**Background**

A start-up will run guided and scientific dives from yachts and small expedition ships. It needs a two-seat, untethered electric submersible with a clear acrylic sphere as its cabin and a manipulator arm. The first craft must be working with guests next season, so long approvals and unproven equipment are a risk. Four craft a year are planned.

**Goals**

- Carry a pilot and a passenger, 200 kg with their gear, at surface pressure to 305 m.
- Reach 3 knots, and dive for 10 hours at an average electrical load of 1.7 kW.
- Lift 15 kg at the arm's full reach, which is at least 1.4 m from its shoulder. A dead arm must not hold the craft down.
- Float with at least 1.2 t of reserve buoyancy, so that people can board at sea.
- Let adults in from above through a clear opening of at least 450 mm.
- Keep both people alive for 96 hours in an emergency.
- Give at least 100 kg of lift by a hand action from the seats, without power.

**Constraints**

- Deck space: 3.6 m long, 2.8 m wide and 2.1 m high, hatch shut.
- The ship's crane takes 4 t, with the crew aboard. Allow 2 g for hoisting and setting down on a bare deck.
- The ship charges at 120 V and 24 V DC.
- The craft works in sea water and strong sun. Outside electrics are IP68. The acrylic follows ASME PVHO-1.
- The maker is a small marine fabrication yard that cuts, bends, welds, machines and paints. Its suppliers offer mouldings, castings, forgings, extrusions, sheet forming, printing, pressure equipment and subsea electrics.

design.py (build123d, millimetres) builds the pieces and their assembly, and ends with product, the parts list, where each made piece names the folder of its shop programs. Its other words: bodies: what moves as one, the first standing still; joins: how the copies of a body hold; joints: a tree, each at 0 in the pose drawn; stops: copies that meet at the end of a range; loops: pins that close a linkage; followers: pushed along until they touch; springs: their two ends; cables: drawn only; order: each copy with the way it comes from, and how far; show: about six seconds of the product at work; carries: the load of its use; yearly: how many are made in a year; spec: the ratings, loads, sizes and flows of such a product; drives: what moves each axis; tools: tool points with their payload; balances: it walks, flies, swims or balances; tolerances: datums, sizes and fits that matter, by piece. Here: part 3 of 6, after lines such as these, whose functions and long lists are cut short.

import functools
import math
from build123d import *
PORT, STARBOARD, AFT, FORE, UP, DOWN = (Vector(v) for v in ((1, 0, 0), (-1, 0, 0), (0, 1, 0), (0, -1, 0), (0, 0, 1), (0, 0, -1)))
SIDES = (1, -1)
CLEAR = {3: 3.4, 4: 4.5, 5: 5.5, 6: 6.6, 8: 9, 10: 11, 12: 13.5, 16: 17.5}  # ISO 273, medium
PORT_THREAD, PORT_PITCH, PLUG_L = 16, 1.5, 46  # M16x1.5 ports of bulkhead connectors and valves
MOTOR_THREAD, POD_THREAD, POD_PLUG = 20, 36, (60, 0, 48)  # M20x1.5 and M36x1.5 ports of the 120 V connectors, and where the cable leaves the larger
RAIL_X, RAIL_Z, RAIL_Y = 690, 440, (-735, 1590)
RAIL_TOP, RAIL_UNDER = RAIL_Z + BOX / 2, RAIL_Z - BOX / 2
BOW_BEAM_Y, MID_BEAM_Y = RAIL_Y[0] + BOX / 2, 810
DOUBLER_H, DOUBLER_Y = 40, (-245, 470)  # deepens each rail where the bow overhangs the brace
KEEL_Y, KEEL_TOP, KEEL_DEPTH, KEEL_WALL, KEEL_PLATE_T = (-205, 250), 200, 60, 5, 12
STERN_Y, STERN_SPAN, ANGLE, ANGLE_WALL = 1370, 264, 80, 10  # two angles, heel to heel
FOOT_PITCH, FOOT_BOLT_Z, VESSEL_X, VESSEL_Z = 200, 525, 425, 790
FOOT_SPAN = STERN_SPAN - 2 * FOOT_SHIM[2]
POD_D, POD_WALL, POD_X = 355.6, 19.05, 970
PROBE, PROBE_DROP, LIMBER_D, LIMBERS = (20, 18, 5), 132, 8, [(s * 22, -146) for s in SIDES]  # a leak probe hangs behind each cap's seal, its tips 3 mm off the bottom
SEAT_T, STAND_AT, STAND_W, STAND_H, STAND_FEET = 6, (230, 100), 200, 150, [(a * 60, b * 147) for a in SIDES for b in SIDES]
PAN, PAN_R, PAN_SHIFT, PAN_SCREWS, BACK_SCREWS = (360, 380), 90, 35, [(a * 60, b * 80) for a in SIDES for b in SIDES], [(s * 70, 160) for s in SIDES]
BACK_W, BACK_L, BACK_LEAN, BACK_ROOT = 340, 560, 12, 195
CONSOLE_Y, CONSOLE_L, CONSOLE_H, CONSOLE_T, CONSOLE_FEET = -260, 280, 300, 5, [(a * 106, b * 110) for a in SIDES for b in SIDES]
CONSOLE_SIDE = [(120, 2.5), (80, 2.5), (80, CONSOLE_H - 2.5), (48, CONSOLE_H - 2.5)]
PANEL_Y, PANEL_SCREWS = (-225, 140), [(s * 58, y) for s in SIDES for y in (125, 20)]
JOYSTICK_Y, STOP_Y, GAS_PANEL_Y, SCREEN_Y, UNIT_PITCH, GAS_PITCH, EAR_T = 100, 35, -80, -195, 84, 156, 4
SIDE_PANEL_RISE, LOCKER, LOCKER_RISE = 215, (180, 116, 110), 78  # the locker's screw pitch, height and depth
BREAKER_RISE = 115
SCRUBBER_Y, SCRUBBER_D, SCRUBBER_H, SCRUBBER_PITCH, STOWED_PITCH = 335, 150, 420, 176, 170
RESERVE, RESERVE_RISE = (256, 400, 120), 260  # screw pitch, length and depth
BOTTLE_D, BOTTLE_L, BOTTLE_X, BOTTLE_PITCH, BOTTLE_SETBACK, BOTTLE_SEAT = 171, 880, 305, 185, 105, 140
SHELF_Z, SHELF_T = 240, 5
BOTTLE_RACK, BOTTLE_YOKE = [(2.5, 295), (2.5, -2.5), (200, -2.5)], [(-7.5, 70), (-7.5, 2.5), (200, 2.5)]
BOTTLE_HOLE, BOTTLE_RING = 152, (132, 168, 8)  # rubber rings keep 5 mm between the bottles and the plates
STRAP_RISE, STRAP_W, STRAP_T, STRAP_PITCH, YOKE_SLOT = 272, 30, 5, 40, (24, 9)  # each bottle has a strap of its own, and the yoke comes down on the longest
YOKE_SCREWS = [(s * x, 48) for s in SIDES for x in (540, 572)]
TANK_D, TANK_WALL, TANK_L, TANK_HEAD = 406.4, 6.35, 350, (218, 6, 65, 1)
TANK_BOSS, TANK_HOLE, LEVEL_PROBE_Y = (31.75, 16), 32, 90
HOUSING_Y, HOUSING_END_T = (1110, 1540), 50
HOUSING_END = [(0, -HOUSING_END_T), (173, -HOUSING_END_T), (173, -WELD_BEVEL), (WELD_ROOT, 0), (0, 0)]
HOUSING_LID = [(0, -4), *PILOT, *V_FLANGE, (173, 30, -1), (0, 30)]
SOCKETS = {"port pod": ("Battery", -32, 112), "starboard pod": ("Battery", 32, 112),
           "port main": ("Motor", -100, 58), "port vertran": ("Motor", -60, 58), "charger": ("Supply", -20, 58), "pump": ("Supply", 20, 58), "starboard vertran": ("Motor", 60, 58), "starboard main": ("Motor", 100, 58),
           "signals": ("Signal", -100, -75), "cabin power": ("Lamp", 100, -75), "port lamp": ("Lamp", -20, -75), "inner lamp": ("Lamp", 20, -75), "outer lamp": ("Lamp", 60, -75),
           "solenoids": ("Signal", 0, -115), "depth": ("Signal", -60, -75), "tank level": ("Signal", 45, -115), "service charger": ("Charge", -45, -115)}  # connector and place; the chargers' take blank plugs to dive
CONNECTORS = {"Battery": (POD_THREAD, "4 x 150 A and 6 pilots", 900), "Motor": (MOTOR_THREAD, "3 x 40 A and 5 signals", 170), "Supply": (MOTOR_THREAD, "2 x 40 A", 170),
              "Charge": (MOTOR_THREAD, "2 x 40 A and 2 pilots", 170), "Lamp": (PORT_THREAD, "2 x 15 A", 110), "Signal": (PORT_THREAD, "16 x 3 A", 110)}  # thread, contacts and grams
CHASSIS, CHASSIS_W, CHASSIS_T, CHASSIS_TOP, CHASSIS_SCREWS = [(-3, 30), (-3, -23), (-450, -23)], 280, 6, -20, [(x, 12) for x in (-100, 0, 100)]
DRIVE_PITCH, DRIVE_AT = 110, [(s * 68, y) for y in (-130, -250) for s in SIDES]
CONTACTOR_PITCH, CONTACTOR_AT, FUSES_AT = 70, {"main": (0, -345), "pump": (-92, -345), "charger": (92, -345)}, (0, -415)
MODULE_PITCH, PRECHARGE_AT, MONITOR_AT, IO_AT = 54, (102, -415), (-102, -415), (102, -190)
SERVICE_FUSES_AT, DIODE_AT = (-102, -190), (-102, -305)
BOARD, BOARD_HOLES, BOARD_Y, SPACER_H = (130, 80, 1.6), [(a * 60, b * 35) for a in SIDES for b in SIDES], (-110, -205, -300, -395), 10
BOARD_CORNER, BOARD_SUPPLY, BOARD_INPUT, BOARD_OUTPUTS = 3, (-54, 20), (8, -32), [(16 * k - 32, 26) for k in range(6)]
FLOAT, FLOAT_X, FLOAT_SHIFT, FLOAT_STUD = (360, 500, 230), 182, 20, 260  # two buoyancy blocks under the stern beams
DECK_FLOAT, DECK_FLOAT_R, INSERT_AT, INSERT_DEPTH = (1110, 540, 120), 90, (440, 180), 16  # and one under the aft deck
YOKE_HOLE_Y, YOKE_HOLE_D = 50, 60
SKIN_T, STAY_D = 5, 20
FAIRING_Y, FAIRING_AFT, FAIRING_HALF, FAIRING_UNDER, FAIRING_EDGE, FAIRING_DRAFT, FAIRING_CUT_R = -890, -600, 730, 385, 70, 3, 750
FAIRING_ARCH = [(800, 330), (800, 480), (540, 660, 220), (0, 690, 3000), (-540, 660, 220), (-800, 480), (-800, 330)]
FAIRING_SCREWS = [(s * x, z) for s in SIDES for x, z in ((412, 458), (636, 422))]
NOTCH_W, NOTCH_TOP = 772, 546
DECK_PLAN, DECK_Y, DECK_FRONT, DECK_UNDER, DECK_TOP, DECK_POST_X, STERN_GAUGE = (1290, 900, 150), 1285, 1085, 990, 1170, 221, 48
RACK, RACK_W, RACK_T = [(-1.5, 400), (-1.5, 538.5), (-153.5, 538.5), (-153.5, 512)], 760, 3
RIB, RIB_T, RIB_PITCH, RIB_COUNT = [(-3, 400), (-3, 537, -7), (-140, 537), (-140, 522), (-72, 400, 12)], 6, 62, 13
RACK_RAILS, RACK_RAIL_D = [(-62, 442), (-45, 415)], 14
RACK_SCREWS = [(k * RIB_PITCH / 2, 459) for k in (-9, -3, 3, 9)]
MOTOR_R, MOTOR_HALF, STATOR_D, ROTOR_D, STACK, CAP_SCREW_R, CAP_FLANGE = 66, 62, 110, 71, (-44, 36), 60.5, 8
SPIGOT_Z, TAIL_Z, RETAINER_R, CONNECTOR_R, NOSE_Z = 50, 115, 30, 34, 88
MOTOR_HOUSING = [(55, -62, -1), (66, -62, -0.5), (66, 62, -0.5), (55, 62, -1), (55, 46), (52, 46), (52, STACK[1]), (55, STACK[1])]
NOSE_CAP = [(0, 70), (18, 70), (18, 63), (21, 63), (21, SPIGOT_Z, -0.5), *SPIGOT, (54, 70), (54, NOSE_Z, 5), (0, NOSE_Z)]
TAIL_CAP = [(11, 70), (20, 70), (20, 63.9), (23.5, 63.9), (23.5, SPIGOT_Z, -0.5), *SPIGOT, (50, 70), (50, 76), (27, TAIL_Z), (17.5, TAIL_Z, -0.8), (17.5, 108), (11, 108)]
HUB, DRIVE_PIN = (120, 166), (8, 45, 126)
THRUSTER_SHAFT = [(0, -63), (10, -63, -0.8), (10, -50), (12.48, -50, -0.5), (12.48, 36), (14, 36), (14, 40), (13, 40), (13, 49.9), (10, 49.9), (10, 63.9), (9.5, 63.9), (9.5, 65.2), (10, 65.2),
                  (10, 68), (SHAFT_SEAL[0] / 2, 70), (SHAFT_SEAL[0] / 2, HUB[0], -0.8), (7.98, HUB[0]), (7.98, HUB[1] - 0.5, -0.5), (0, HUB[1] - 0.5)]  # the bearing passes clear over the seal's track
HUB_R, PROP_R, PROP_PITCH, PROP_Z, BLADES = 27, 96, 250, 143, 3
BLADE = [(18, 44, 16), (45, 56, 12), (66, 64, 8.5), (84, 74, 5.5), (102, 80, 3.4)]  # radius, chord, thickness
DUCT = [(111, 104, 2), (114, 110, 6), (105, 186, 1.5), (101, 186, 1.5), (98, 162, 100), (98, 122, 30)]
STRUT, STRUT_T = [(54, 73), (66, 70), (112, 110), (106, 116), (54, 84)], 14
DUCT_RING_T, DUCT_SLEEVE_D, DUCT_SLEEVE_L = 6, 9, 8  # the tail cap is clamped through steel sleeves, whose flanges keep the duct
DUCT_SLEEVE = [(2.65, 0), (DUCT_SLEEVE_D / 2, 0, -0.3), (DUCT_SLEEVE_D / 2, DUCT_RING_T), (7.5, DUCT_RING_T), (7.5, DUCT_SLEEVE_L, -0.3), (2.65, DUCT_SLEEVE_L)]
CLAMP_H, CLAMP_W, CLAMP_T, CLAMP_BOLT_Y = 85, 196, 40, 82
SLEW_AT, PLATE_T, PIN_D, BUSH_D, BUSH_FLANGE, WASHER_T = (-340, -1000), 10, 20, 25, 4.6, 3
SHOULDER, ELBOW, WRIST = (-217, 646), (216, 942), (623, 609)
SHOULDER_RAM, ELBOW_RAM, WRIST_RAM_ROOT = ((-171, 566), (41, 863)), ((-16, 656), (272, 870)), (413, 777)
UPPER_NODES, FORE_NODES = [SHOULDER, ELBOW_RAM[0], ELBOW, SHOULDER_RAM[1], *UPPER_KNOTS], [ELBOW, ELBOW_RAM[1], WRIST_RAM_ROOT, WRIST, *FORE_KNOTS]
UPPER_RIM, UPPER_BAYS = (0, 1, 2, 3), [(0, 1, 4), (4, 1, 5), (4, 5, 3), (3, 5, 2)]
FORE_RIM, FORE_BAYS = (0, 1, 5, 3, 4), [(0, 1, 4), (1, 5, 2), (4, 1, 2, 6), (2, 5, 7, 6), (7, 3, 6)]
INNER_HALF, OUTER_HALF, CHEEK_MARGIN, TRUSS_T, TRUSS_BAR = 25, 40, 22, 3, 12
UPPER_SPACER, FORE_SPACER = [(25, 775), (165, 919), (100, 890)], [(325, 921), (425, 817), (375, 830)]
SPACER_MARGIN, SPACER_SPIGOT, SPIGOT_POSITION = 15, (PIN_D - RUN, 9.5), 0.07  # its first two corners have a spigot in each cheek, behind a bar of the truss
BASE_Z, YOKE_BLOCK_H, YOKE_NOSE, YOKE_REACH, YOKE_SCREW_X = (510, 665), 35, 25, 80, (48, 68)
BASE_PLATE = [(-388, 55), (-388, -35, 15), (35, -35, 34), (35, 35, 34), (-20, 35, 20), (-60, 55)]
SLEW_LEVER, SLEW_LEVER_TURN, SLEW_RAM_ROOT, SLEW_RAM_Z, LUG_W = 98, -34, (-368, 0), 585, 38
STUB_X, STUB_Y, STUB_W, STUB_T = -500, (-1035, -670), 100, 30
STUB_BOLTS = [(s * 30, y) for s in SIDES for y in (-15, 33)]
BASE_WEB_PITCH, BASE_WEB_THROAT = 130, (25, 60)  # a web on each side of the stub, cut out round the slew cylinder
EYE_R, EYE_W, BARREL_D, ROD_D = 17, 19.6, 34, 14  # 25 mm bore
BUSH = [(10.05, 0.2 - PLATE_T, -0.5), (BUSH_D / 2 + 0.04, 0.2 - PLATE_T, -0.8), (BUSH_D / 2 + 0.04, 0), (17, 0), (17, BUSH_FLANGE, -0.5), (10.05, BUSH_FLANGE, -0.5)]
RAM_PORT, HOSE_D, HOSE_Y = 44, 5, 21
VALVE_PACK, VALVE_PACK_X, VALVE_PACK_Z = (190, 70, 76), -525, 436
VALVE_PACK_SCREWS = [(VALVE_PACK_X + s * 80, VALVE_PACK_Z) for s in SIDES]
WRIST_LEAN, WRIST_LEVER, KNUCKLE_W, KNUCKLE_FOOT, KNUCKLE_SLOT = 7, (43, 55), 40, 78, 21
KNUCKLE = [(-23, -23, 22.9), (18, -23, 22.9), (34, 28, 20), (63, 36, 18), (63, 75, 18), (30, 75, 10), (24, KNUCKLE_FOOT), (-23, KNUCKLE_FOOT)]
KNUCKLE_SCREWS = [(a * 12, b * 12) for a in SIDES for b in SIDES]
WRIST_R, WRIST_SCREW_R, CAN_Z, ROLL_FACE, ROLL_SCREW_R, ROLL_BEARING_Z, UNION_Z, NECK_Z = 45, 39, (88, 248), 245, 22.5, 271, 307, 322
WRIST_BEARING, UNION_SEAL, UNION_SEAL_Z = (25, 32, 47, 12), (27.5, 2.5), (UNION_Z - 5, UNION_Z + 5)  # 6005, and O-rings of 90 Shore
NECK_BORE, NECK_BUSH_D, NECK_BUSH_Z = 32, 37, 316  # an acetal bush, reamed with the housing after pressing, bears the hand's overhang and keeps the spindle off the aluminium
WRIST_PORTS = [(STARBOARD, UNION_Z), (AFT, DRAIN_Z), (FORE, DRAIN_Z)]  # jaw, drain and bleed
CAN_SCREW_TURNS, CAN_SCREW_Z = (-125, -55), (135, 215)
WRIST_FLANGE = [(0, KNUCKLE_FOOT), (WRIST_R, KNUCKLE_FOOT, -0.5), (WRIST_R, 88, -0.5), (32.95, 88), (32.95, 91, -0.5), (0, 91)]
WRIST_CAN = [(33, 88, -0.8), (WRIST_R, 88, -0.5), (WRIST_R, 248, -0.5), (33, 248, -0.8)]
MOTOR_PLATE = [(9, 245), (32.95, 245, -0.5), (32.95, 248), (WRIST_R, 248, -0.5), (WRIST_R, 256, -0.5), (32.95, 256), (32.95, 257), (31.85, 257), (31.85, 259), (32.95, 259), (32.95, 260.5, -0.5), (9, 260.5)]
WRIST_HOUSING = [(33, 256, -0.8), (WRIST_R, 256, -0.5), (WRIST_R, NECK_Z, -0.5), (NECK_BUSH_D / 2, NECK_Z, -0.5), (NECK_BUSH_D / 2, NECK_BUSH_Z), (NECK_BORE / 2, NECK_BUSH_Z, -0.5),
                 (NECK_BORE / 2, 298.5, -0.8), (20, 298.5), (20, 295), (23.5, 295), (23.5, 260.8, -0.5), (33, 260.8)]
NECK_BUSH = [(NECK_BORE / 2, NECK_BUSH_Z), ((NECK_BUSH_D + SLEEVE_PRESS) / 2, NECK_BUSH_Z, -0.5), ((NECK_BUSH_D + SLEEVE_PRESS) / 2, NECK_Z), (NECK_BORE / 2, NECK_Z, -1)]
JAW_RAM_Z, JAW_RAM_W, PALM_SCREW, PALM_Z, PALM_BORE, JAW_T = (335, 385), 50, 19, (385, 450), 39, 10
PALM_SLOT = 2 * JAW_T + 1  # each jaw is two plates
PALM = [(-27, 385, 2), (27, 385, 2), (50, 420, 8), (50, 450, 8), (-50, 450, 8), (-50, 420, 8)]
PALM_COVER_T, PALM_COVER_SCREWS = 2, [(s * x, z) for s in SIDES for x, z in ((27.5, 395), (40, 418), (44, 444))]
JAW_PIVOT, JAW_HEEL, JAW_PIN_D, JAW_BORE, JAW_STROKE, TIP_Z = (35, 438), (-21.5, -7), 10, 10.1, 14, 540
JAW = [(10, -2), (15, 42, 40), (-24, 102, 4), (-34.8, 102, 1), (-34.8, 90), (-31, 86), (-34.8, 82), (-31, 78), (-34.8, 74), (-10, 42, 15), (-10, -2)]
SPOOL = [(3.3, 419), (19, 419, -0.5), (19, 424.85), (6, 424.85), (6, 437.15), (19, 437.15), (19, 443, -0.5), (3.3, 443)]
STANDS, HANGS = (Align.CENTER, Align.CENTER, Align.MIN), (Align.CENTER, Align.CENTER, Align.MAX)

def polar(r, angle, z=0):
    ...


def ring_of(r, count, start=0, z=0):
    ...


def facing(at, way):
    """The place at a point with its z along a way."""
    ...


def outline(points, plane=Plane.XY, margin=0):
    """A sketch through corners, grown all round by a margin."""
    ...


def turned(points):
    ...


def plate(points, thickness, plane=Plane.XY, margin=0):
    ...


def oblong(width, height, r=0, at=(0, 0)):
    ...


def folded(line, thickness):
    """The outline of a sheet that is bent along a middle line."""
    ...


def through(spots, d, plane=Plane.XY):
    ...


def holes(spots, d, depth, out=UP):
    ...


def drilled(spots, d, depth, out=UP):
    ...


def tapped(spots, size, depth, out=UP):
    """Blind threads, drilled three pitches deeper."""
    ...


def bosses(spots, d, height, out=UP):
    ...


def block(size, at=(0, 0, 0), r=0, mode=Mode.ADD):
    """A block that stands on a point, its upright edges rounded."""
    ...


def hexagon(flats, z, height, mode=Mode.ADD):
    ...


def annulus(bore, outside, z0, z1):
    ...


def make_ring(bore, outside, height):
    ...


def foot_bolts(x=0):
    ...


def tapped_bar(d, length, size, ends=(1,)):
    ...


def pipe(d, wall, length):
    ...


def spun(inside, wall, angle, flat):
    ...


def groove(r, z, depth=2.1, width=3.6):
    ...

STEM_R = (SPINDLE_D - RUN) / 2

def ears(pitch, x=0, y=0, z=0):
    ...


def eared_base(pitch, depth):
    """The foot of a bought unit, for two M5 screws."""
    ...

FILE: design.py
BACK = [(135, SEAT_T / 2), (BACK_ROOT, SEAT_T / 2), Vector(BACK_ROOT, SEAT_T / 2) + polar(BACK_L, 90 - BACK_LEAN)]
BACK_FACE = Pos(0, BACK_ROOT, SEAT_T / 2) * Rot(90 - BACK_LEAN, 0, 0)
BEHIND_BACK = BACK_FACE * Pos(0, RESERVE_RISE, -SEAT_T / 2) * Rot(0, 180, 0)


def make_seat_back():
    with BuildPart() as back:
        plate(folded(BACK, SEAT_T), BACK_W, Plane.YZ)
        fillet([e for e in back.edges() if e.length < SEAT_T + 0.1 and e.center().Z > BACK_L / 2], PAN_R)
        holes([(x, y, SEAT_T) for x, y in BACK_SCREWS], CLEAR[6], SEAT_T)
        through(ears(RESERVE[0]), 5, Plane(BEHIND_BACK))
    return back.part


def cushion(width, length, height):
    with BuildPart() as pad:
        block((width, length, height), r=PAN_R - 10)
        fillet(pad.edges().group_by(Axis.Z)[-1], 20)
    return pad.part


def make_seat_cushion():
    with BuildPart() as pad:
        add(cushion(PAN[0] - 10, 310, 60))
        holes([(x + s * PAN_SHIFT, y + 30, 0) for x, y in PAN_SCREWS for s in SIDES], 14, 5, DOWN)
    return pad.part


def make_back_cushion():
    return cushion(BACK_W - 10, BACK_L - 90, 50)


def make_console_side():
    with BuildPart() as side:
        plate(folded(CONSOLE_SIDE, CONSOLE_T), CONSOLE_L, Plane.XZ)
        through(CONSOLE_FEET, 8)
        through([(x, s * y) for x, y in PANEL_SCREWS for s in SIDES], 5)
        for rise in (SIDE_PANEL_RISE, BREAKER_RISE):
            through(ears(GAS_PITCH, y=rise), 5, Plane.YZ)
            through([(0, rise)], 40, Plane.YZ)
    return side.part


def make_console_panel():
    with BuildPart() as panel:
        block((180, PANEL_Y[1] - PANEL_Y[0], SEAT_T), (0, sum(PANEL_Y) / 2, 0), 10)
        through(PANEL_SCREWS, CLEAR[5])
        through([(0, y) for y in (JOYSTICK_Y, STOP_Y, SCREEN_Y)], 22.5)  # IEC 60947 panel holes
        block((90, 60, SEAT_T), (0, GAS_PANEL_Y, 0), 6, Mode.SUBTRACT)
        through(ears(UNIT_PITCH, y=JOYSTICK_Y) + ears(GAS_PITCH, y=GAS_PANEL_Y) + ears(UNIT_PITCH, y=SCREEN_Y), 5)
    return panel.part


def make_joystick():
    with BuildPart() as stick:
        eared_base(UNIT_PITCH, 64)
        turned([(0, EAR_T), (30, EAR_T), (28, 20), (9, 48), (9, 60), (17, 70), (20, 140, -8), (0, 140)])
    return stick.part


def make_stop_button():
    with BuildPart() as button:
        turned([(0, -45), (11, -45), (11, 0), (15, 0), (15, 18), (20, 18), (20, 32, -4), (0, 32)])
    return button.part


def make_stop_button_nut():
    return make_ring(22, 30, 6)


def gauges(spots, d):
    bosses(spots, d, 12)
    holes([Vector(p) + UP * 12 for p in spots], d - 6, 2)


def make_ballast_panel():
    with BuildPart() as panel:
        add(boxed_unit(GAS_PITCH, 170, 45))
        gauges([(x, -60, 45) for x in (-45, 0, 45)], 42)
        bosses([(x, y, 45) for x in (-45, 0, 45) for y in (-15, 25, 65) if (x, y) != (0, 65)], 22, 24)
    return panel.part


def make_oxygen_panel():
    with BuildPart() as panel:
        add(boxed_unit(GAS_PITCH, 120, 30))
        gauges([(x, 30, 30) for x in (-45, 0)], 42)
        bosses([(x, -30, 30) for x in (-45, 0)], 24, 18)
        block((26, 100, 18), (48, 0, 30), 3)  # flowmeter
    return panel.part


def make_gas_monitor():
    with BuildPart() as monitor:
        add(boxed_unit(GAS_PITCH, 90, 30))
        gauges([(-35, 0, 30)], 60)
        block((55, 40, 1), (33, 0, 29), 2, Mode.SUBTRACT)
    return monitor.part


def make_breaker_panel():
    with BuildPart() as panel:
        add(boxed_unit(GAS_PITCH, 70, 40))
        bosses([(-35, 0, 40)], 36, 16)
        block((30, 14, 16), (30, 0, 40), 3)
    return panel.part


def make_touch_screen():
    with BuildPart() as screen:
        eared_base(UNIT_PITCH, 44)
        Cylinder(14, 110, align=STANDS)
        plate(oblong(250, 180, 12), 36, Plane((0, -20, 180), x_dir=PORT, z_dir=(0, 3, 1)))
    return screen.part


def boxed_unit(pitch, depth, height):
    with BuildPart() as unit:
        eared_base(pitch, depth)
        block((pitch - 16, depth, height), r=3)
    return unit.part


def make_controller():
    return boxed_unit(UNIT_PITCH, 140, 110)


def make_emergency_battery():
    return boxed_unit(STOWED_PITCH, 204, 135)


def make_emergency_kit():
    return boxed_unit(*LOCKER)


def make_reserve_absorbent():
    return boxed_unit(*RESERVE)


def make_scrubber():
    with BuildPart() as scrubber:
        eared_base(SCRUBBER_PITCH, 50)
        turned([(0, 0), (SCRUBBER_D / 2, 0), (SCRUBBER_D / 2, SCRUBBER_H - 60), (55, SCRUBBER_H - 45), (55, SCRUBBER_H), (48, SCRUBBER_H), (48, SCRUBBER_H - 10), (0, SCRUBBER_H - 10)])
    return scrubber.part


# ---------------------------------------------------------------- gas, ballast, electrics and fairings

BOTTLE_RISE = math.sqrt(BOTTLE_D ** 2 - BOTTLE_SEAT ** 2) / 2
YOKE_Z = SHELF_Z + 2 * BOTTLE_RISE + BOTTLE_L - BOTTLE_D


def bottle(d, length):
    with BuildPart() as gas:
        turned([(0, -d / 2), (d / 2, -d / 2, d / 2), (d / 2, length - d / 2, d / 2), (0, length - d / 2)])
        bosses([(0, 0, length - d / 2 - 10)], 40, 30)
        bosses([(0, 0, length - d / 2 + 20)], 28, 50)  # pillar valve
        bosses([(0, 0, length - d / 2 + 70)], 44, 16)
    return gas.part


def make_gas_bottle():
    return bottle(BOTTLE_D, BOTTLE_L)


def make_bottle_rack():
    with BuildPart() as rack:
        plate(folded(BOTTLE_RACK, SHELF_T), 3 * BOTTLE_PITCH, Plane.YZ)
        through([(k * BOTTLE_PITCH, BOTTLE_SETBACK) for k in (-1, 0, 1)], BOTTLE_HOLE)
        through([p for k in (-1, 0, 1) for p in ears(STRAP_PITCH, k * BOTTLE_PITCH, STRAP_RISE)], CLEAR[8], Plane.XZ)
    return rack.part


def make_bottle_yoke():
    with BuildPart() as yoke:
        plate(folded(BOTTLE_YOKE, SHELF_T), 1180, Plane.YZ)
        through([(s * BOTTLE_X + k * BOTTLE_PITCH, BOTTLE_SETBACK) for s in SIDES for k in (-1, 0, 1)], BOTTLE_HOLE)
        through([(0, YOKE_HOLE_Y)], YOKE_HOLE_D)  # cables
        with BuildSketch(Plane.XZ):
            with Locations(*YOKE_SCREWS):
                SlotOverall(*YOKE_SLOT, rotation=90)
        extrude(amount=3 * SHELF_T, mode=Mode.SUBTRACT)
    return yoke.part


def make_bottle_ring():
    (bore, outside, height), neck = BOTTLE_RING, BOTTLE_HOLE / 2 + 0.3
    with BuildPart() as ring:
        turned([(bore / 2, -SHELF_T - 1), (neck, -SHELF_T - 1), (neck, 0), (outside / 2, 0), (outside / 2, height, 2), (bore / 2, height)])
        with Locations((0, 0, BOTTLE_RISE)):
            Sphere(BOTTLE_D / 2 - 0.5, mode=Mode.SUBTRACT)
    return ring.part


def make_bottle_strap():
    with BuildPart() as strap:
        Cylinder(BOTTLE_D / 2 + STRAP_T, STRAP_W)
        block((STRAP_PITCH + 20, 20, STRAP_W), (0, SHELF_T - BOTTLE_SETBACK + 10, -STRAP_W / 2), 2)
        block((50, 20, 16), (0, BOTTLE_D / 2 + 8, -8), 3)
        Hole(BOTTLE_D / 2)
        holes(ears(STRAP_PITCH, y=SHELF_T - BOTTLE_SETBACK), 8, 14, FORE)
    return strap.part


def make_tank_shell():
    with BuildPart() as tank:
        add(pipe(TANK_D, TANK_WALL, TANK_L))
        through([(0, 0)], TANK_HOLE, Plane.XZ)
        holes([(0, -TANK_D / 2, LEVEL_PROBE_Y)], TANK_HOLE, 2 * TANK_WALL, FORE)
    return tank.part


def make_tank_boss():
    return make_ring(PORT_THREAD, *TANK_BOSS)


def make_tank_head():
    return spun(*TANK_HEAD)


def saddle(d, thickness):
    """A foot plate under a vessel, about the vessel's axis."""
    sole = RAIL_TOP + 15 - VESSEL_Z
    with BuildPart() as foot:
        plate([(-125, sole, 10), (125, sole, 10), (125, -0.3 * d), (-125, -0.3 * d)], thickness, Plane.XZ)
        through([(0, 0)], d + 0.2, Plane.XZ)
        through([(x, z - VESSEL_Z) for x, z in foot_bolts()], CLEAR[12] + 1, Plane.XZ)
    return foot.part


def make_tank_foot():
    return saddle(TANK_D, PLATE_T)


def make_housing_foot():
    return saddle(POD_D, PLATE_T)


def make_tank_valve():
    with BuildPart() as valve:
        Cylinder(PORT_THREAD / 2, 10, align=HANGS)
        hexagon(22, 0, 12)
        turned([(0, 12), (24, 12), (24, 58, -3), (0, 58)])
    return valve.part


def make_tank_vent():
    with BuildPart() as vent:
        Cylinder(PORT_THREAD / 2, 14, align=HANGS)
        hexagon(22, 0, 8)
        turned([(0, 8), (24, 8), (24, 36, -3), (0, 36)])
    return vent.part


def make_level_probe():
    with BuildPart() as probe:
        add(make_tank_vent())
        Cylinder(5, 400, align=HANGS)
    return probe.part


def float_studs(x=0, y=0, z=0):
    return [(x, y + s * (STERN_SPAN / 2 + STERN_GAUGE), z) for s in SIDES]


def make_buoyancy_block():
    with BuildPart() as lump:
        block(FLOAT, (0, FLOAT_SHIFT, 0), 40)
        through(float_studs(), 14)
    return lump.part


DECK_INSERTS = [(a * INSERT_AT[0], STERN_Y + b * INSERT_AT[1], DECK_TOP) for a in SIDES for b in SIDES]
DECK_FLOAT_TOP = DECK_TOP - SKIN_T


def make_deck_buoyancy_block():
    with BuildPart() as lump:
        block(DECK_FLOAT, (0, STERN_Y, DECK_FLOAT_TOP - DECK_FLOAT[2]), DECK_FLOAT_R)
        through(DECK_SCREWS, STAY_D + 5)
        holes(DECK_INSERTS, 8, SKIN_T + INSERT_DEPTH)
    return lump.part


def make_block_washer():
    return make_ring(CLEAR[10], 60, 4)


def make_housing_tube():
    return pipe(POD_D, POD_WALL, HOUSING_Y[1] - HOUSING_Y[0])


def make_housing_end():
    with BuildPart() as end:
        turned(HOUSING_END)
    return end.part


def make_housing_lid():
    with BuildPart() as lid:
        turned(HOUSING_LID)
        for kind, x, y in SOCKETS.values():
            through([(x, y)], CONNECTORS[kind][0])
        tapped([(x, y, HOUSING_LID[0][1]) for x, y in CHASSIS_SCREWS], 6, 14, DOWN)
        tapped([(0, -PROBE_DROP, HOUSING_LID[0][1])], 4, 9, DOWN)
    return lid.part


def make_chassis():
    with BuildPart() as chassis:
        plate(folded(CHASSIS, CHASSIS_T), CHASSIS_W, Plane.YZ)
        through(CHASSIS_SCREWS, CLEAR[6], Plane.XZ)
        through([p for at in DRIVE_AT + [FUSES_AT] for p in ears(DRIVE_PITCH, *at)] + [p for at in CONTACTOR_AT.values() for p in ears(CONTACTOR_PITCH, *at)], 5)
        through([p for at in (PRECHARGE_AT, MONITOR_AT, IO_AT, SERVICE_FUSES_AT, DIODE_AT) for p in ears(MODULE_PITCH, *at)], 5)
        through([(x, y + at) for x, y in BOARD_HOLES for at in BOARD_Y], 3)
    return chassis.part


def make_motor_drive():
    return boxed_unit(DRIVE_PITCH, 90, 45)


def make_contactor():
    with BuildPart() as contactor:
        eared_base(CONTACTOR_PITCH, 30)
        Cylinder(27, 58, align=STANDS)
        bosses(ears(26, z=58), 8, 14)
    return contactor.part


def make_fuse_block():
    return boxed_unit(DRIVE_PITCH, 64, 45)


def make_precharge_resistor():
    return boxed_unit(MODULE_PITCH, 30, 16)


def make_earth_monitor():
    return boxed_unit(MODULE_PITCH, 60, 45)


def make_io_module():
    return boxed_unit(MODULE_PITCH, 130, 35)


def make_service_fuse_block():
    return boxed_unit(MODULE_PITCH, 130, 32)


def make_charge_diode():
    return boxed_unit(MODULE_PITCH, 40, 25)


def make_switch_board():
    with BuildPart() as board:
        block(BOARD, r=BOARD_CORNER)
        through(BOARD_HOLES, 3.2)
    return board.part


def make_board_spacer():
    with BuildPart() as spacer:
        hexagon(5.5, 0, SPACER_H)
        Cylinder(1.5, CHASSIS_T, align=HANGS)
        holes([(0, 0, SPACER_H)], 3, 7)
    return spacer.part


def make_power_unit():  # motor, pump, reservoir and compensator
    with BuildPart() as unit:
        bosses([(0, -250, -90)], 190, 300, AFT)
        bosses([(0, 50, -90)], 150, 220, AFT)
        for s in SIDES:
            plate([(-125, -295), (125, -295), (125, -230), (50, -110), (-50, -110), (-125, -230)], PLATE_T, Plane.XZ.offset(s * (FOOT_SPAN - PLATE_T) / 2))
        through([(x, z - VESSEL_Z) for x, z in foot_bolts()], CLEAR[12] + 1, Plane.XZ)
    return unit.part


def stud_mounted(profile):
    with BuildPart() as unit:
        Cylinder(PORT_THREAD / 2, 14, align=HANGS)
        hexagon(27, 0, 10)
        turned([(0, 10), *profile])
    return unit.part


def make_antenna():
    return stud_mounted([(12, 10), (12, 60), (4, 90), (3, 340), (0, 340)])


def make_transducer():
    return stud_mounted([(38, 10), (38, 110, -10), (0, 110)])


def make_depth_sensor():
    return stud_mounted([(13, 10), (13, 95, -2), (0, 95)])


def make_beacon():
    return stud_mounted([(24, 10), (24, 170), (18, 176), (18, 220, -5), (0, 220)])

@functools.cache
def fairing_body(wall=0):
    root = FAIRING_AFT + 40
    with BuildPart() as body:
        extrude(outline(FAIRING_ARCH, Plane.XZ.offset(-root), -wall), root - FAIRING_Y - wall, taper=FAIRING_DRAFT)
        fillet([e for e in body.edges().group_by(Axis.Y)[0] if e.center().Z > FAIRING_ARCH[1][1]], FAIRING_EDGE - wall)
    return body.part


FAIRING_CUTS = [oblong(NOTCH_W, 2 * (NOTCH_TOP - FAIRING_UNDER), 8, (0, FAIRING_UNDER)), oblong(STUB_W + 12, STUB_T + 12, 8, (STUB_X, RAIL_TOP + STUB_T / 2))]


def make_bow_fairing():
    with BuildPart() as fairing:
        add(fairing_body())
        add(fairing_body(SKIN_T), mode=Mode.SUBTRACT)
        block((2 * FAIRING_HALF, 800, 400), (0, FAIRING_AFT - 400, FAIRING_UNDER), mode=Mode.INTERSECT)
        through([(0, 0)], 2 * FAIRING_CUT_R)
        for cut in FAIRING_CUTS:
            extrude(outline(cut, Plane.XZ.offset(-FAIRING_Y)), 2 * SKIN_T, both=True, mode=Mode.SUBTRACT)
        holes([(x, FAIRING_Y, z) for x, z in FAIRING_SCREWS], 11, SKIN_T, FORE)
    return fairing.part


def deck_body(wall=0):
    root = DECK_UNDER - 20
    with BuildPart() as body:
        extrude(outline(oblong(*DECK_PLAN, (0, DECK_Y)), Plane.XY.offset(root), -wall), DECK_TOP - root - wall, taper=5)
        fillet(body.edges().group_by(Axis.Z)[-1], FAIRING_EDGE - wall)
    return body.part


def make_aft_deck():
    with BuildPart() as deck:
        add(deck_body())
        add(deck_body(SKIN_T), mode=Mode.SUBTRACT)
        block((2000, 1000, 400), (0, DECK_FRONT + 500, DECK_UNDER), mode=Mode.INTERSECT)
        holes(DECK_SCREWS + DECK_INSERTS, 11, SKIN_T)
    return deck.part


def make_rack_hood():
    with BuildPart() as hood:
        plate(folded(RACK, RACK_T), RACK_W, Plane.YZ)
        through(RACK_SCREWS, CLEAR[8], Plane.XZ)
    return hood.part


def make_rack_rib():
    with BuildPart() as rib:
        plate(RIB, RIB_T, Plane.YZ)
        through(RACK_RAILS, RACK_RAIL_D + 0.5, Plane.YZ)
    return rib.part


RACK_RAIL_L = (RIB_COUNT - 1) * RIB_PITCH + RIB_T


def make_rack_rail():
    return tapped_bar(RACK_RAIL_D, RACK_RAIL_L, 8, SIDES)


# ---------------------------------------------------------------- thrusters


def cap_screws(z):
    return ring_of(CAP_SCREW_R, 4, 45, z)


def make_motor_housing():
    with BuildPart() as housing:
        turned(MOTOR_HOUSING)
        for s in SIDES:
            tapped(cap_screws(s * MOTOR_HALF), 5, 16, UP * s)
    return housing.part


def make_nose_cap():
    with BuildPart() as cap:
        turned(NOSE_CAP)
        through(cap_screws(0), CLEAR[5])
        for at, port in zip(ears(2 * CONNECTOR_R), (MOTOR_THREAD, PORT_THREAD)):
            through([at], port)
    return cap.part


def make_tail_cap():
    with BuildPart() as cap:
        turned(TAIL_CAP)
        through(cap_screws(0), CLEAR[5])
        tapped(ring_of(RETAINER_R, 3, z=SPIGOT_Z), 4, 9, DOWN)
    return cap.part


def make_bearing_retainer():
    with BuildPart() as retainer:
        turned(annulus(41, 74, -3, 0))
        through(ring_of(RETAINER_R, 3), CLEAR[4])
    return retainer.part


def make_thruster_shaft():
    with BuildPart() as shaft:
        turned(THRUSTER_SHAFT)
        through([(0, DRIVE_PIN[2])], DRIVE_PIN[0], Plane.XZ)
        tapped([(0, 0, THRUSTER_SHAFT[-1][1])], 8, 16)
    return shaft.part


def make_stator():
    with BuildPart() as stator:
        turned(annulus(ROTOR_D + 1.4, STATOR_D - 0.06, *STACK))
        turned([(*p, 3) for p in annulus(78, 102, STACK[0] - 5, STACK[1] + 8)])  # end turns
    return stator.part


def make_rotor():
    with BuildPart() as rotor:
        turned(annulus(25, ROTOR_D, *STACK))
    return rotor.part


def make_right_propeller():
    sections = []
    for r, chord, thickness in BLADE:
        slope = polar(1, math.degrees(math.atan(PROP_PITCH / (2 * math.pi * r))))
        lens = Face(Wire([Edge.make_three_point_arc((-s * chord / 2, s * 0.6), (0, s * thickness / 2), (s * chord / 2, s * 0.6)) for s in SIDES] + [Edge.make_line((s * chord / 2, 0.6), (s * chord / 2, -0.6)) for s in SIDES]))
        sections.append(Plane((r, 0, PROP_Z), x_dir=(0, slope.X, slope.Y), z_dir=PORT) * lens)
    with BuildPart() as blade:
        loft(sections)
        Cylinder(PROP_R, 2 * HUB[1], align=STANDS, rotation=(0, 0, 180), mode=Mode.INTERSECT)
    with BuildPart() as screw:
        bosses([(0, 0, HUB[0])], 2 * HUB_R, HUB[1] - HUB[0])
        with PolarLocations(0, BLADES, start_angle=60):
            add(blade.part)
        through([(0, 0)], 16.2)
        block((DRIVE_PIN[0] + 0.3, DRIVE_PIN[1] + 1, DRIVE_PIN[2] + DRIVE_PIN[0] / 2 - HUB[0]), (0, 0, HUB[0]), mode=Mode.SUBTRACT)
    return screw.part


def make_left_propeller():
    with BuildPart() as screw:
        mirror(make_right_propeller(), Plane.XZ)
    return screw.part


def make_duct():
    with BuildPart() as duct:
        turned(annulus(100.6, 2 * MOTOR_R + 5, MOTOR_HALF + CAP_FLANGE, MOTOR_HALF + CAP_FLANGE + DUCT_RING_T))
        for way in ring_of(1, 4):
            plate(STRUT, STRUT_T, Plane((0, 0, 0), x_dir=way, z_dir=way.cross(UP)))
        turned(DUCT)
        through(cap_screws(0), DUCT_SLEEVE_D + 0.3)
    return duct.part


def make_duct_sleeve():
    with BuildPart() as limiter:
        turned(DUCT_SLEEVE)
    return limiter.part


def make_thruster_clamp():
    with BuildPart() as clamp:
        plate([(0.5, -CLAMP_W / 2, 3), (CLAMP_H, -CLAMP_W / 2, 5), (CLAMP_H, CLAMP_W / 2, 5), (0.5, CLAMP_W / 2, 3)], CLAMP_T)
        through([(0, 0)], 2 * MOTOR_R)
        through([(s * CLAMP_BOLT_Y, 0) for s in SIDES], CLEAR[10], Plane.YZ)
    return clamp.part


def make_oil_compensator():
    with BuildPart() as compensator:
        Cylinder(PORT_THREAD / 2, 12, align=HANGS)
        hexagon(21, 0, 8)
        turned([(0, 8), (20, 8), (20, 44, 5), (0, 44)])
    return compensator.part


# ---------------------------------------------------------------- arm


def pin_section(length):
    return [(0, -length / 2), (STEM_R, -length / 2, -1), (STEM_R, length / 2, -1), (0, length / 2)]


def pin(length):
    with BuildPart() as pivot:
        turned(pin_section(length))
        for s in SIDES:
            tapped([(0, 0, s * length / 2)], 8, 16 if length > 50 else length / 2, UP * s)
    return pivot.part


def make_long_pin():
    return pin(2 * (OUTER_HALF + PLATE_T))


def make_middle_pin():
    return pin(2 * (INNER_HALF + PLATE_T))


def make_short_pin():
    return pin(KNUCKLE_W)


def make_slew_pin():
    return pin(BASE_Z[1] - BASE_Z[0])


def sleeve_section(length):
    return [(*p, -0.5) for p in annulus(PIN_D + 0.5, 28, -length / 2, length / 2)]


def sleeve(length):
    with BuildPart() as tube:
        turned(sleeve_section(length))
    return tube.part


def make_long_sleeve():
    return sleeve(OUTER_HALF - 10.2)


def make_short_sleeve():
    return sleeve(INNER_HALF - 10.2)


def make_flanged_bush():
    with BuildPart() as bush:
        turned(BUSH)
    return bush.part


def make_pin_washer():
    return make_ring(CLEAR[8], 28, WASHER_T)


def link_nodes(nodes):
    return [(x - nodes[0][0], z - nodes[0][1]) for x, z in nodes]


def spigot_holes(nodes, spacer):
    return link_nodes(nodes[:1] + spacer)[1:3]


def cheek(nodes, rim, root_d, spacer):
    nodes, spigots = link_nodes(nodes), spigot_holes(nodes, spacer)
    with BuildPart() as side:
        plate([nodes[k] for k in rim], PLATE_T, Plane.XZ, CHEEK_MARGIN)
        through(nodes[:1], root_d, Plane.XZ)
        through(nodes[1:4] + spigots, PIN_D, Plane.XZ)
        through(nodes[4:], 6, Plane.XZ)
    return side.part


def truss(nodes, rim, bays, root):
    nodes = link_nodes(nodes)
    with BuildPart() as lattice:
        with BuildSketch(Plane.XZ) as web:
            add(outline([nodes[k] for k in rim], margin=TRUSS_BAR / 2))
            for bay in bays:
                add(outline([nodes[k] for k in bay], margin=-TRUSS_BAR / 2), mode=Mode.SUBTRACT)
            for spots, (boss, hole) in ((nodes[:1], root), (nodes[1:4], (32, CLEAR[8])), (nodes[4:], (18, CLEAR[6]))):
                with Locations(*spots):
                    Circle(boss / 2)
                    Circle(hole / 2, mode=Mode.SUBTRACT)
        extrude(web.sketch, TRUSS_T / 2, both=True)
    return lattice.part


def make_upper_arm_cheek():
    return cheek(UPPER_NODES, UPPER_RIM, PIN_D, UPPER_SPACER)


def make_forearm_cheek():
    return cheek(FORE_NODES, FORE_RIM, BUSH_D, FORE_SPACER)


def spacer_plane(spacer):
    """The middle of a link, with x from the first spigot to the second."""
    first, second = (Vector(x, 0, z) for x, z in spacer[:2])
    return Plane(first, x_dir=second - first, z_dir=FORE)


def spacer_corners(spacer):
    return [tuple(spacer_plane(spacer).to_local_coords(Vector(x, 0, z)))[:2] for x, z in spacer]


def link_spacer(spacer, half):
    spots = spacer_corners(spacer)
    with BuildPart() as core:
        plate(spots, 2 * half, margin=SPACER_MARGIN)
        for s in SIDES:
            bosses([(*at, s * half) for at in spots[:2]], *SPACER_SPIGOT, UP * s)
        levels = core.edges().group_by(Axis.Z)
        chamfer(levels[0] + levels[-1], 0.5)
    return core.part


def make_upper_arm_spacer():
    return link_spacer(UPPER_SPACER, OUTER_HALF)


def make_forearm_spacer():
    return link_spacer(FORE_SPACER, INNER_HALF)


def make_upper_arm_truss():
    return truss(UPPER_NODES, UPPER_RIM, UPPER_BAYS, (32, CLEAR[8]))


def make_forearm_truss():
    return truss(FORE_NODES, FORE_RIM, FORE_BAYS, (44, 35))


def base_plate(bolts=()):
    with BuildPart() as shelf:
        plate(BASE_PLATE, PLATE_T)
        through([(0, 0)], PIN_D)
        for x, y in bolts:
            through([(x + STUB_X - SLEW_AT[0], y)], CLEAR[12])
    return shelf.part


def make_base_top():
    return base_plate()


def make_base_bottom():
    return base_plate(STUB_BOLTS)


def make_base_back():
    with BuildPart() as back:
        plate(oblong(BASE_PLATE[-1][0] - BASE_PLATE[0][0], BASE_Z[1] - BASE_Z[0], 3), PLATE_T, Plane.XZ)
    return back.part


def make_base_web():
    half, back, toe = (BASE_Z[1] - BASE_Z[0]) / 2 - PLATE_T, BASE_PLATE[0][1], BASE_PLATE[1][1] + 5
    upper = [(back, half, -4), (toe, half), (toe, half - 15, 3), (back - BASE_WEB_THROAT[0], BASE_WEB_THROAT[1] / 2, 20)]
    with BuildPart() as web:
        plate(upper + [(y, -z, *corner) for y, z, *corner in upper[::-1]], PLATE_T, Plane.YZ)
    return web.part


def lug(reach):
    with BuildPart() as ear:
        plate([(LUG_W / 2, reach), (-LUG_W / 2, reach), (-LUG_W / 2, -LUG_W / 2, 18), (LUG_W / 2, -LUG_W / 2, 18)], PLATE_T)
        through([(0, 0)], PIN_D)
    return ear.part


SLEW_TIP = polar(SLEW_LEVER, SLEW_LEVER_TURN, SLEW_RAM_Z)
YOKE_BLOCK_Z = (BASE_Z[0] + PLATE_T + 5 + YOKE_BLOCK_H / 2, BASE_Z[1] - PLATE_T - 5 - YOKE_BLOCK_H / 2)


def make_base_lug():
    return lug(BASE_PLATE[0][1])


def make_slew_lug():
    return lug(-SLEW_TIP.Y - INNER_HALF - PLATE_T)


def make_yoke_block():
    with BuildPart() as yoke:
        plate([(YOKE_REACH, -INNER_HALF, 2), (YOKE_REACH, INNER_HALF, 2), (-YOKE_NOSE, INNER_HALF, 24), (-YOKE_NOSE, -INNER_HALF, 24)], YOKE_BLOCK_H)
        through([(0, 0)], BUSH_D)
        for s in SIDES:
            tapped([(x, s * INNER_HALF, 0) for x in YOKE_SCREW_X], 8, 17, AFT * s)
    return yoke.part


def make_yoke_plate():
    pivots = [(x - SLEW_AT[0], z) for x, z in (SHOULDER_RAM[0], SHOULDER)]
    with BuildPart() as side:
        plate([(57, 628), (57, 547), *pivots], PLATE_T, Plane.XZ, CHEEK_MARGIN)
        through(pivots[:1], PIN_D, Plane.XZ)
        through(pivots[1:], BUSH_D, Plane.XZ)
        through([(x, z) for x in YOKE_SCREW_X for z in YOKE_BLOCK_Z], CLEAR[8], Plane.XZ)
    return side.part


def eye():
    Cylinder(EYE_R, EYE_W, rotation=(90, 0, 0))
    through([(0, 0)], PIN_D, Plane.XZ)


def make_cylinder(shut, stroke):
    with BuildPart() as tube:
        turned([(0, 0), (9, 0), (9, 28), (BARREL_D / 2, 28, -2), (BARREL_D / 2, shut - 30, -2), (ROD_D / 2 + 0.05, shut - 30), (ROD_D / 2 + 0.05, shut - stroke - 61), (0, shut - stroke - 61)])
        for s, z in zip(SIDES, (RAM_PORT, shut - RAM_PORT)):
            bosses([(0, s * 10, z)], 12, 13.5, AFT * s)  # banjo fittings
        eye()
    return tube.part


def make_cylinder_rod(shut, stroke):
    with BuildPart() as ram:
        Cylinder(ROD_D / 2, stroke + 60, align=HANGS)
        eye()
    return ram.part


def make_wrist_knuckle():
    with BuildPart() as knuckle:
        plate(KNUCKLE, KNUCKLE_W, Plane.XZ)
        block((100, 20, 200), (KNUCKLE_SLOT + 50, 0, -100), mode=Mode.SUBTRACT)
        through([(0, 0)], BUSH_D, Plane.XZ)
        through([WRIST_LEVER], PIN_D, Plane.XZ)
        holes([(KNUCKLE[3][0], 15, WRIST_LEVER[1])], 5, 12, PORT)
        tapped([(*p, KNUCKLE_FOOT) for p in KNUCKLE_SCREWS], 6, 14)
    return knuckle.part


def wrist_screws(z=0):
    return ring_of(WRIST_SCREW_R, 4, 45, z)


def make_wrist_flange():
    with BuildPart() as flange:
        turned(WRIST_FLANGE)
        through(wrist_screws() + KNUCKLE_SCREWS, CLEAR[6])
    return flange.part


def make_wrist_can():
    with BuildPart() as can:
        turned(WRIST_CAN)
        for z, out in zip(CAN_Z, (DOWN, UP)):
            tapped(wrist_screws(z), 6, 18, out)
        holes([(-WRIST_R, 0, CAN_Z[0] + 28)], 25, 20, STARBOARD)  # hoses of the roll motor
        for turn in CAN_SCREW_TURNS:
            holes([polar(WRIST_R, turn, z) for z in CAN_SCREW_Z], 6, 20, polar(1, turn))  # to rinse it by
    return can.part


def make_motor_plate():
    with BuildPart() as mount:
        turned(MOTOR_PLATE)
        through(wrist_screws() + ring_of(ROLL_SCREW_R, 3), CLEAR[6])
        holes(ring_of(ROLL_SCREW_R, 3, z=MOTOR_PLATE[-1][1]), 11, 8)
    return mount.part


def make_wrist_housing():
    with BuildPart() as housing:
        turned(WRIST_HOUSING)
        through(wrist_screws(), CLEAR[6])
        for out, z in WRIST_PORTS:
            holes([out * WRIST_R + UP * z], 18, 1.5, out)
            tapped([out * (WRIST_R - 1.5) + UP * z], 10, 11, out)
            holes([out * WRIST_R + UP * z], 3, 31, out)
    return housing.part


def make_neck_bush():
    with BuildPart() as bush:
        turned(NECK_BUSH)
    return bush.part


def make_port_plug():
    with BuildPart() as plug:
        Cylinder(5, 8, align=HANGS)
        hexagon(14, 0, 9)
    return plug.part


def make_hose_fitting():
    with BuildPart() as fitting:
        add(make_port_plug())
        Hole(1.5)
    return fitting.part


UNION_R, JOURNAL_R = 15.94, 15.97  # the lands of the union stand back from the journal that runs in the neck bush
WRIST_SPINDLE = [(0, 261), (12.5, 261, -0.8), *groove(12.5, ROLL_BEARING_Z - 0.65, 0.55, 1.3), (12.5, 295), (UNION_R, 295, -0.8), *groove(UNION_R, UNION_SEAL_Z[0]), *groove(UNION_R, UNION_Z, 1.5), *groove(UNION_R, UNION_SEAL_Z[1]),
                 (UNION_R, NECK_BUSH_Z - 0.5), (JOURNAL_R, NECK_BUSH_Z), (JOURNAL_R, NECK_Z + 1), (33, NECK_Z + 1, -0.5), (33, JAW_RAM_Z[0], -0.5), (0, JAW_RAM_Z[0])]


def palm_screws(z=0):
    return [(a * PALM_SCREW, b * PALM_SCREW, z) for a in SIDES for b in SIDES]


def make_wrist_spindle():  # also the rotary union of the jaw
    with BuildPart() as spindle:
        turned(WRIST_SPINDLE)
        block((8.1, 40, 18), (0, 0, 250.5), mode=Mode.SUBTRACT)
        through(palm_screws(), 5)
        drilled([(0, 0, JAW_RAM_Z[0])], 4, JAW_RAM_Z[0] - UNION_Z + 3)
        holes([(-UNION_R, 0, UNION_Z)], 3, UNION_R, STARBOARD)
    return spindle.part


BEARING_SPACER = annulus(41, 46.8, 0, ROLL_BEARING_Z - MOTOR_PLATE[-1][1] - 0.1)


def make_bearing_spacer():
    with BuildPart() as spacer:
        turned(BEARING_SPACER)
    return spacer.part


def make_roll_motor():
    with BuildPart() as motor:
        turned([(0, ROLL_FACE - 105), (30, ROLL_FACE - 105, -2), (30, ROLL_FACE), (28.9, ROLL_FACE), (28.9, ROLL_FACE - 1.5), (26.2, ROLL_FACE - 1.5), (26.2, ROLL_FACE),
                (8.05, ROLL_FACE), (8.05, ROLL_FACE - 30), (0, ROLL_FACE - 30)])
        holes(ring_of(ROLL_SCREW_R, 3, z=ROLL_FACE), 6, 12)
    return motor.part


def make_roll_motor_shaft():
    with BuildPart() as shaft:
        bosses([(0, 0, ROLL_FACE - 29.9)], 16, 52.9)
        for s in SIDES:
            block((10, 20, 10), (s * 9, 0, 260), mode=Mode.SUBTRACT)
    return shaft.part


def make_jaw_cylinder():
    with BuildPart() as body:
        block((JAW_RAM_W, JAW_RAM_W, JAW_RAM_Z[1] - JAW_RAM_Z[0]), (0, 0, JAW_RAM_Z[0]), 6)
        through(palm_screws(), CLEAR[5])
        holes([(0, 0, JAW_RAM_Z[1])], 12.1, 40)
        through([(0, 0)], 4)
    return body.part


def make_jaw_cylinder_rod():
    with BuildPart() as ram:
        bosses([(0, 0, JAW_RAM_Z[1] - 39)], 12, SPOOL[0][1] - JAW_RAM_Z[1] + 39)
        holes([(0, 0, SPOOL[0][1])], 6, 14)
    return ram.part


def make_spool():
    with BuildPart() as spool:
        turned(SPOOL)
    return spool.part


def make_palm():
    with BuildPart() as palm:
        plate(PALM, JAW_RAM_W, Plane.XZ)
        through([(0, 0)], PALM_BORE)
        block((120, PALM_SLOT, 28), (0, 0, PALM_Z[1] - 28), mode=Mode.SUBTRACT)
        through([(s * JAW_PIVOT[0], JAW_PIVOT[1]) for s in SIDES], JAW_PIN_D, Plane.XZ)
        through(palm_screws(), CLEAR[5])
        holes(palm_screws(PALM_Z[1]), 9.5, 45)
        for s in SIDES:
            tapped([(x, s * JAW_RAM_W / 2, z) for x, z in PALM_COVER_SCREWS], 4, 8, AFT * s)
    return palm.part


def make_palm_cover():  # keeps the jaw pins in
    with BuildPart() as cover:
        plate(PALM, PALM_COVER_T, Plane.XZ)
        through(PALM_COVER_SCREWS, CLEAR[4], Plane.XZ)
    return cover.part


def make_jaw():
    with BuildPart() as jaw:
        with BuildSketch(Plane.XZ):
            add(outline(JAW))
            Circle(14.5)
            SlotCenterPoint(Vector(JAW_HEEL) / 2, JAW_HEEL, 7.8)
            with Locations(JAW_HEEL):
                Circle(6)
            Circle(JAW_BORE / 2, mode=Mode.SUBTRACT)
        extrude(amount=JAW_T / 2, both=True)
    return jaw.part


def make_valve_pack():
    with BuildPart() as pack:
        plate(oblong(VALVE_PACK[0], VALVE_PACK[2], 8), VALVE_PACK[1], Plane.XZ)
        through([(x - VALVE_PACK_X, 0) for x, z in VALVE_PACK_SCREWS], CLEAR[8], Plane.XZ)
    return pack.part


# ---------------------------------------------------------------- where each copy goes, in the order of assembly

PIECES, AT, BODIES, JOINS = {}, {}, {"frame": []}, []
ALUMINIUM, SHEET_ALUMINIUM, STAINLESS, ACETAL = "aluminium 6061-T6", "aluminium 5052-H32", "stainless steel 316", "acetal (POM)"
BLACK, ANODISED, GREY, LIME, BRIGHT = "#15171a paint", "#15171a anodised", "#8c969c paint", "#9be01c plastic", "stainless steel"


def made(material, finish, *names):
    for name in names:
        PIECES[name] = {"folder": name.lower().replace(" ", "_"), "material": material, "finish": finish}


def bought(name, what, finish, grams=None, **more):
    PIECES[name] = {"bought": what, "finish": finish, **({"grams": grams} if grams else {}), **more}
    return name


def thread(d, pitch, z0, z1, male=True, at=(0, 0)):
    return {"male": male, "d": d, "pitch": pitch, "from": [*at, z0], "to": [*at, z1]}


def screw(standard, size, length, finish=BRIGHT):
    """All screws are A4 stainless; those in metal are set with thread lock."""
    kind = {"ISO4762": "Cap screw", "ISO7380": "Button screw", "ISO10642": "Countersunk screw", "ISO4017": "Bolt", "ISO4026": "Set screw", "ROD": "Stud"}[standard]
    return bought(f"{kind} M{size}x{length} A4", f"{standard} M{size}x{length}", finish, material=STAINLESS)


def nut(size):
    return bought(f"Lock nut M{size} A4", f"ISO7040 M{size}", BRIGHT, material=STAINLESS)


def o_ring(name, size):
    return bought(name, f"ORING {size[0]}x{size[1]}", "black rubber", material="rubber NBR")


class Bench:
    """A sub-assembly: it places copies in its own coordinates and notes the steps that put them there."""

    def __init__(self, name, place=Location(), body="frame", steps=None):
        self.name, self.place, self.body, self.steps = name, place, body, [] if steps is None else steps

    def at(self, place=Location(), body=None):
        return Bench(self.name, self.place * place, body or self.body, self.steps)

    def point(self, *at):
        return (self.place * Pos(Vector(*at))).position

    def way(self, way):
        return self.point(way) - self.place.position

    def copy(self, piece, place=Location(), body=None):
        AT.setdefault(piece, []).append(self.place * place)
        BODIES.setdefault(body or self.body, []).append(f"{piece}-{len(AT[piece])}")
        return f"{piece}-{len(AT[piece])}"

    def step(self, copies, *moves, **more):
        moves = [self.way(move) for move in moves]
        route = {"path": moves} if len(moves) > 1 else {"from": moves[0].normalized(), "travel": moves[0].length} if moves else {}
        self.steps.append({"put": copies, **route, **more})

    def fit(self, piece, places=Location(), *moves, body=None, more=None, **joins):
        """One copy, or several at once, brought in against the moves and joined to others."""
        several = isinstance(places, list)
        copies = [self.copy(piece, place, body) for place in (places if several else [places])]
        self.step(copies, *moves, **(more or {}))
        for kind, others in joins.items():
            JOINS.extend([copy, other, kind] for copy in copies for other in ([others] if isinstance(others, str) else others))
        return copies if several else copies[0]

    def drive(self, piece, spots, out, travel=None, body=None, then=()):
        """Screws or nuts, turned in from one side."""
        length = PIECES[piece]["bought"].partition("x")[2]
        return self.fit(piece, [facing(p, out) for p in spots], Vector(out) * (travel or (int(length) + 2 if length.isdigit() else 25)), *then, body=body)

    def add(self, bench, *moves, **more):
        self.steps.append({"group": bench.name, "steps": bench.steps})
        self.step(["@" + bench.name], *moves, **more)


def sided(side, x=0, y=0, z=0):
    """A port piece as drawn, or turned half round for starboard."""
    return Pos(side * x, y, z) * Rot(0, 0, 90 - 90 * side)


for name, (port, contacts, grams) in CONNECTORS.items():
    bought(name + " connector", f"wet-mate bulkhead connector M{port}x1.5, 600 V, {contacts}, keyed, with moulded plug", "black rubber", grams, material=STAINLESS, threads=[thread(port, PORT_PITCH, 0, -12)])
yard = Bench("craft")

# The frame is welded first, and painted as one.
FRAME_PIECES = ["Side rail", "Rail doubler", "Bow beam", "Mid beam", "Keel post", "Keel beam", "Keel plate", "Arch post", "Arch beam", "Arch brace", "Thruster pad", "Lift plate", "Lift eye", "Lift web", "Bow eye",
                "Hanger", "Trim stirrup", "Trim shelf", "Gusset", "Outrigger", "Stern beam", "Deck post", "Fairing stay", "Arm stub", "Bottle rack", "Yoke tab"]
made(STAINLESS, BLACK, *FRAME_PIECES)
bow_beam = yard.fit("Bow beam", Pos(0, BOW_BEAM_Y, RAIL_Z))
rails = [yard.fit("Side rail", Pos(s * RAIL_X, sum(RAIL_Y) / 2, RAIL_Z), PORT * s * 200, weld=bow_beam) for s in SIDES]
mid_beam = yard.fit("Mid beam", Pos(0, MID_BEAM_Y, RAIL_Z), UP * 200, weld=rails)
doublers = [yard.fit("Rail doubler", Pos(s * RAIL_X, sum(DOUBLER_Y) / 2, RAIL_UNDER - DOUBLER_H / 2), DOWN * 200, weld=rail) for s, rail in zip(SIDES, rails)]
keel_beams = []
for y in KEEL_Y:
    posts = [yard.fit("Keel post", Pos(s * RAIL_X, y, KEEL_TOP), DOWN * 400, weld=doubler) for s, doubler in zip(SIDES, doublers)]
    keel_beams.append(yard.fit("Keel beam", Pos(0, y, KEEL_TOP - KEEL_DEPTH / 2), DOWN * 200, weld=posts))
keel_plate = yard.fit("Keel plate", Pos(0, 0, KEEL_TOP + KEEL_PLATE_T / 2), UP * 400, weld=keel_beams)
arch_posts, braces, webs = [], {}, {}
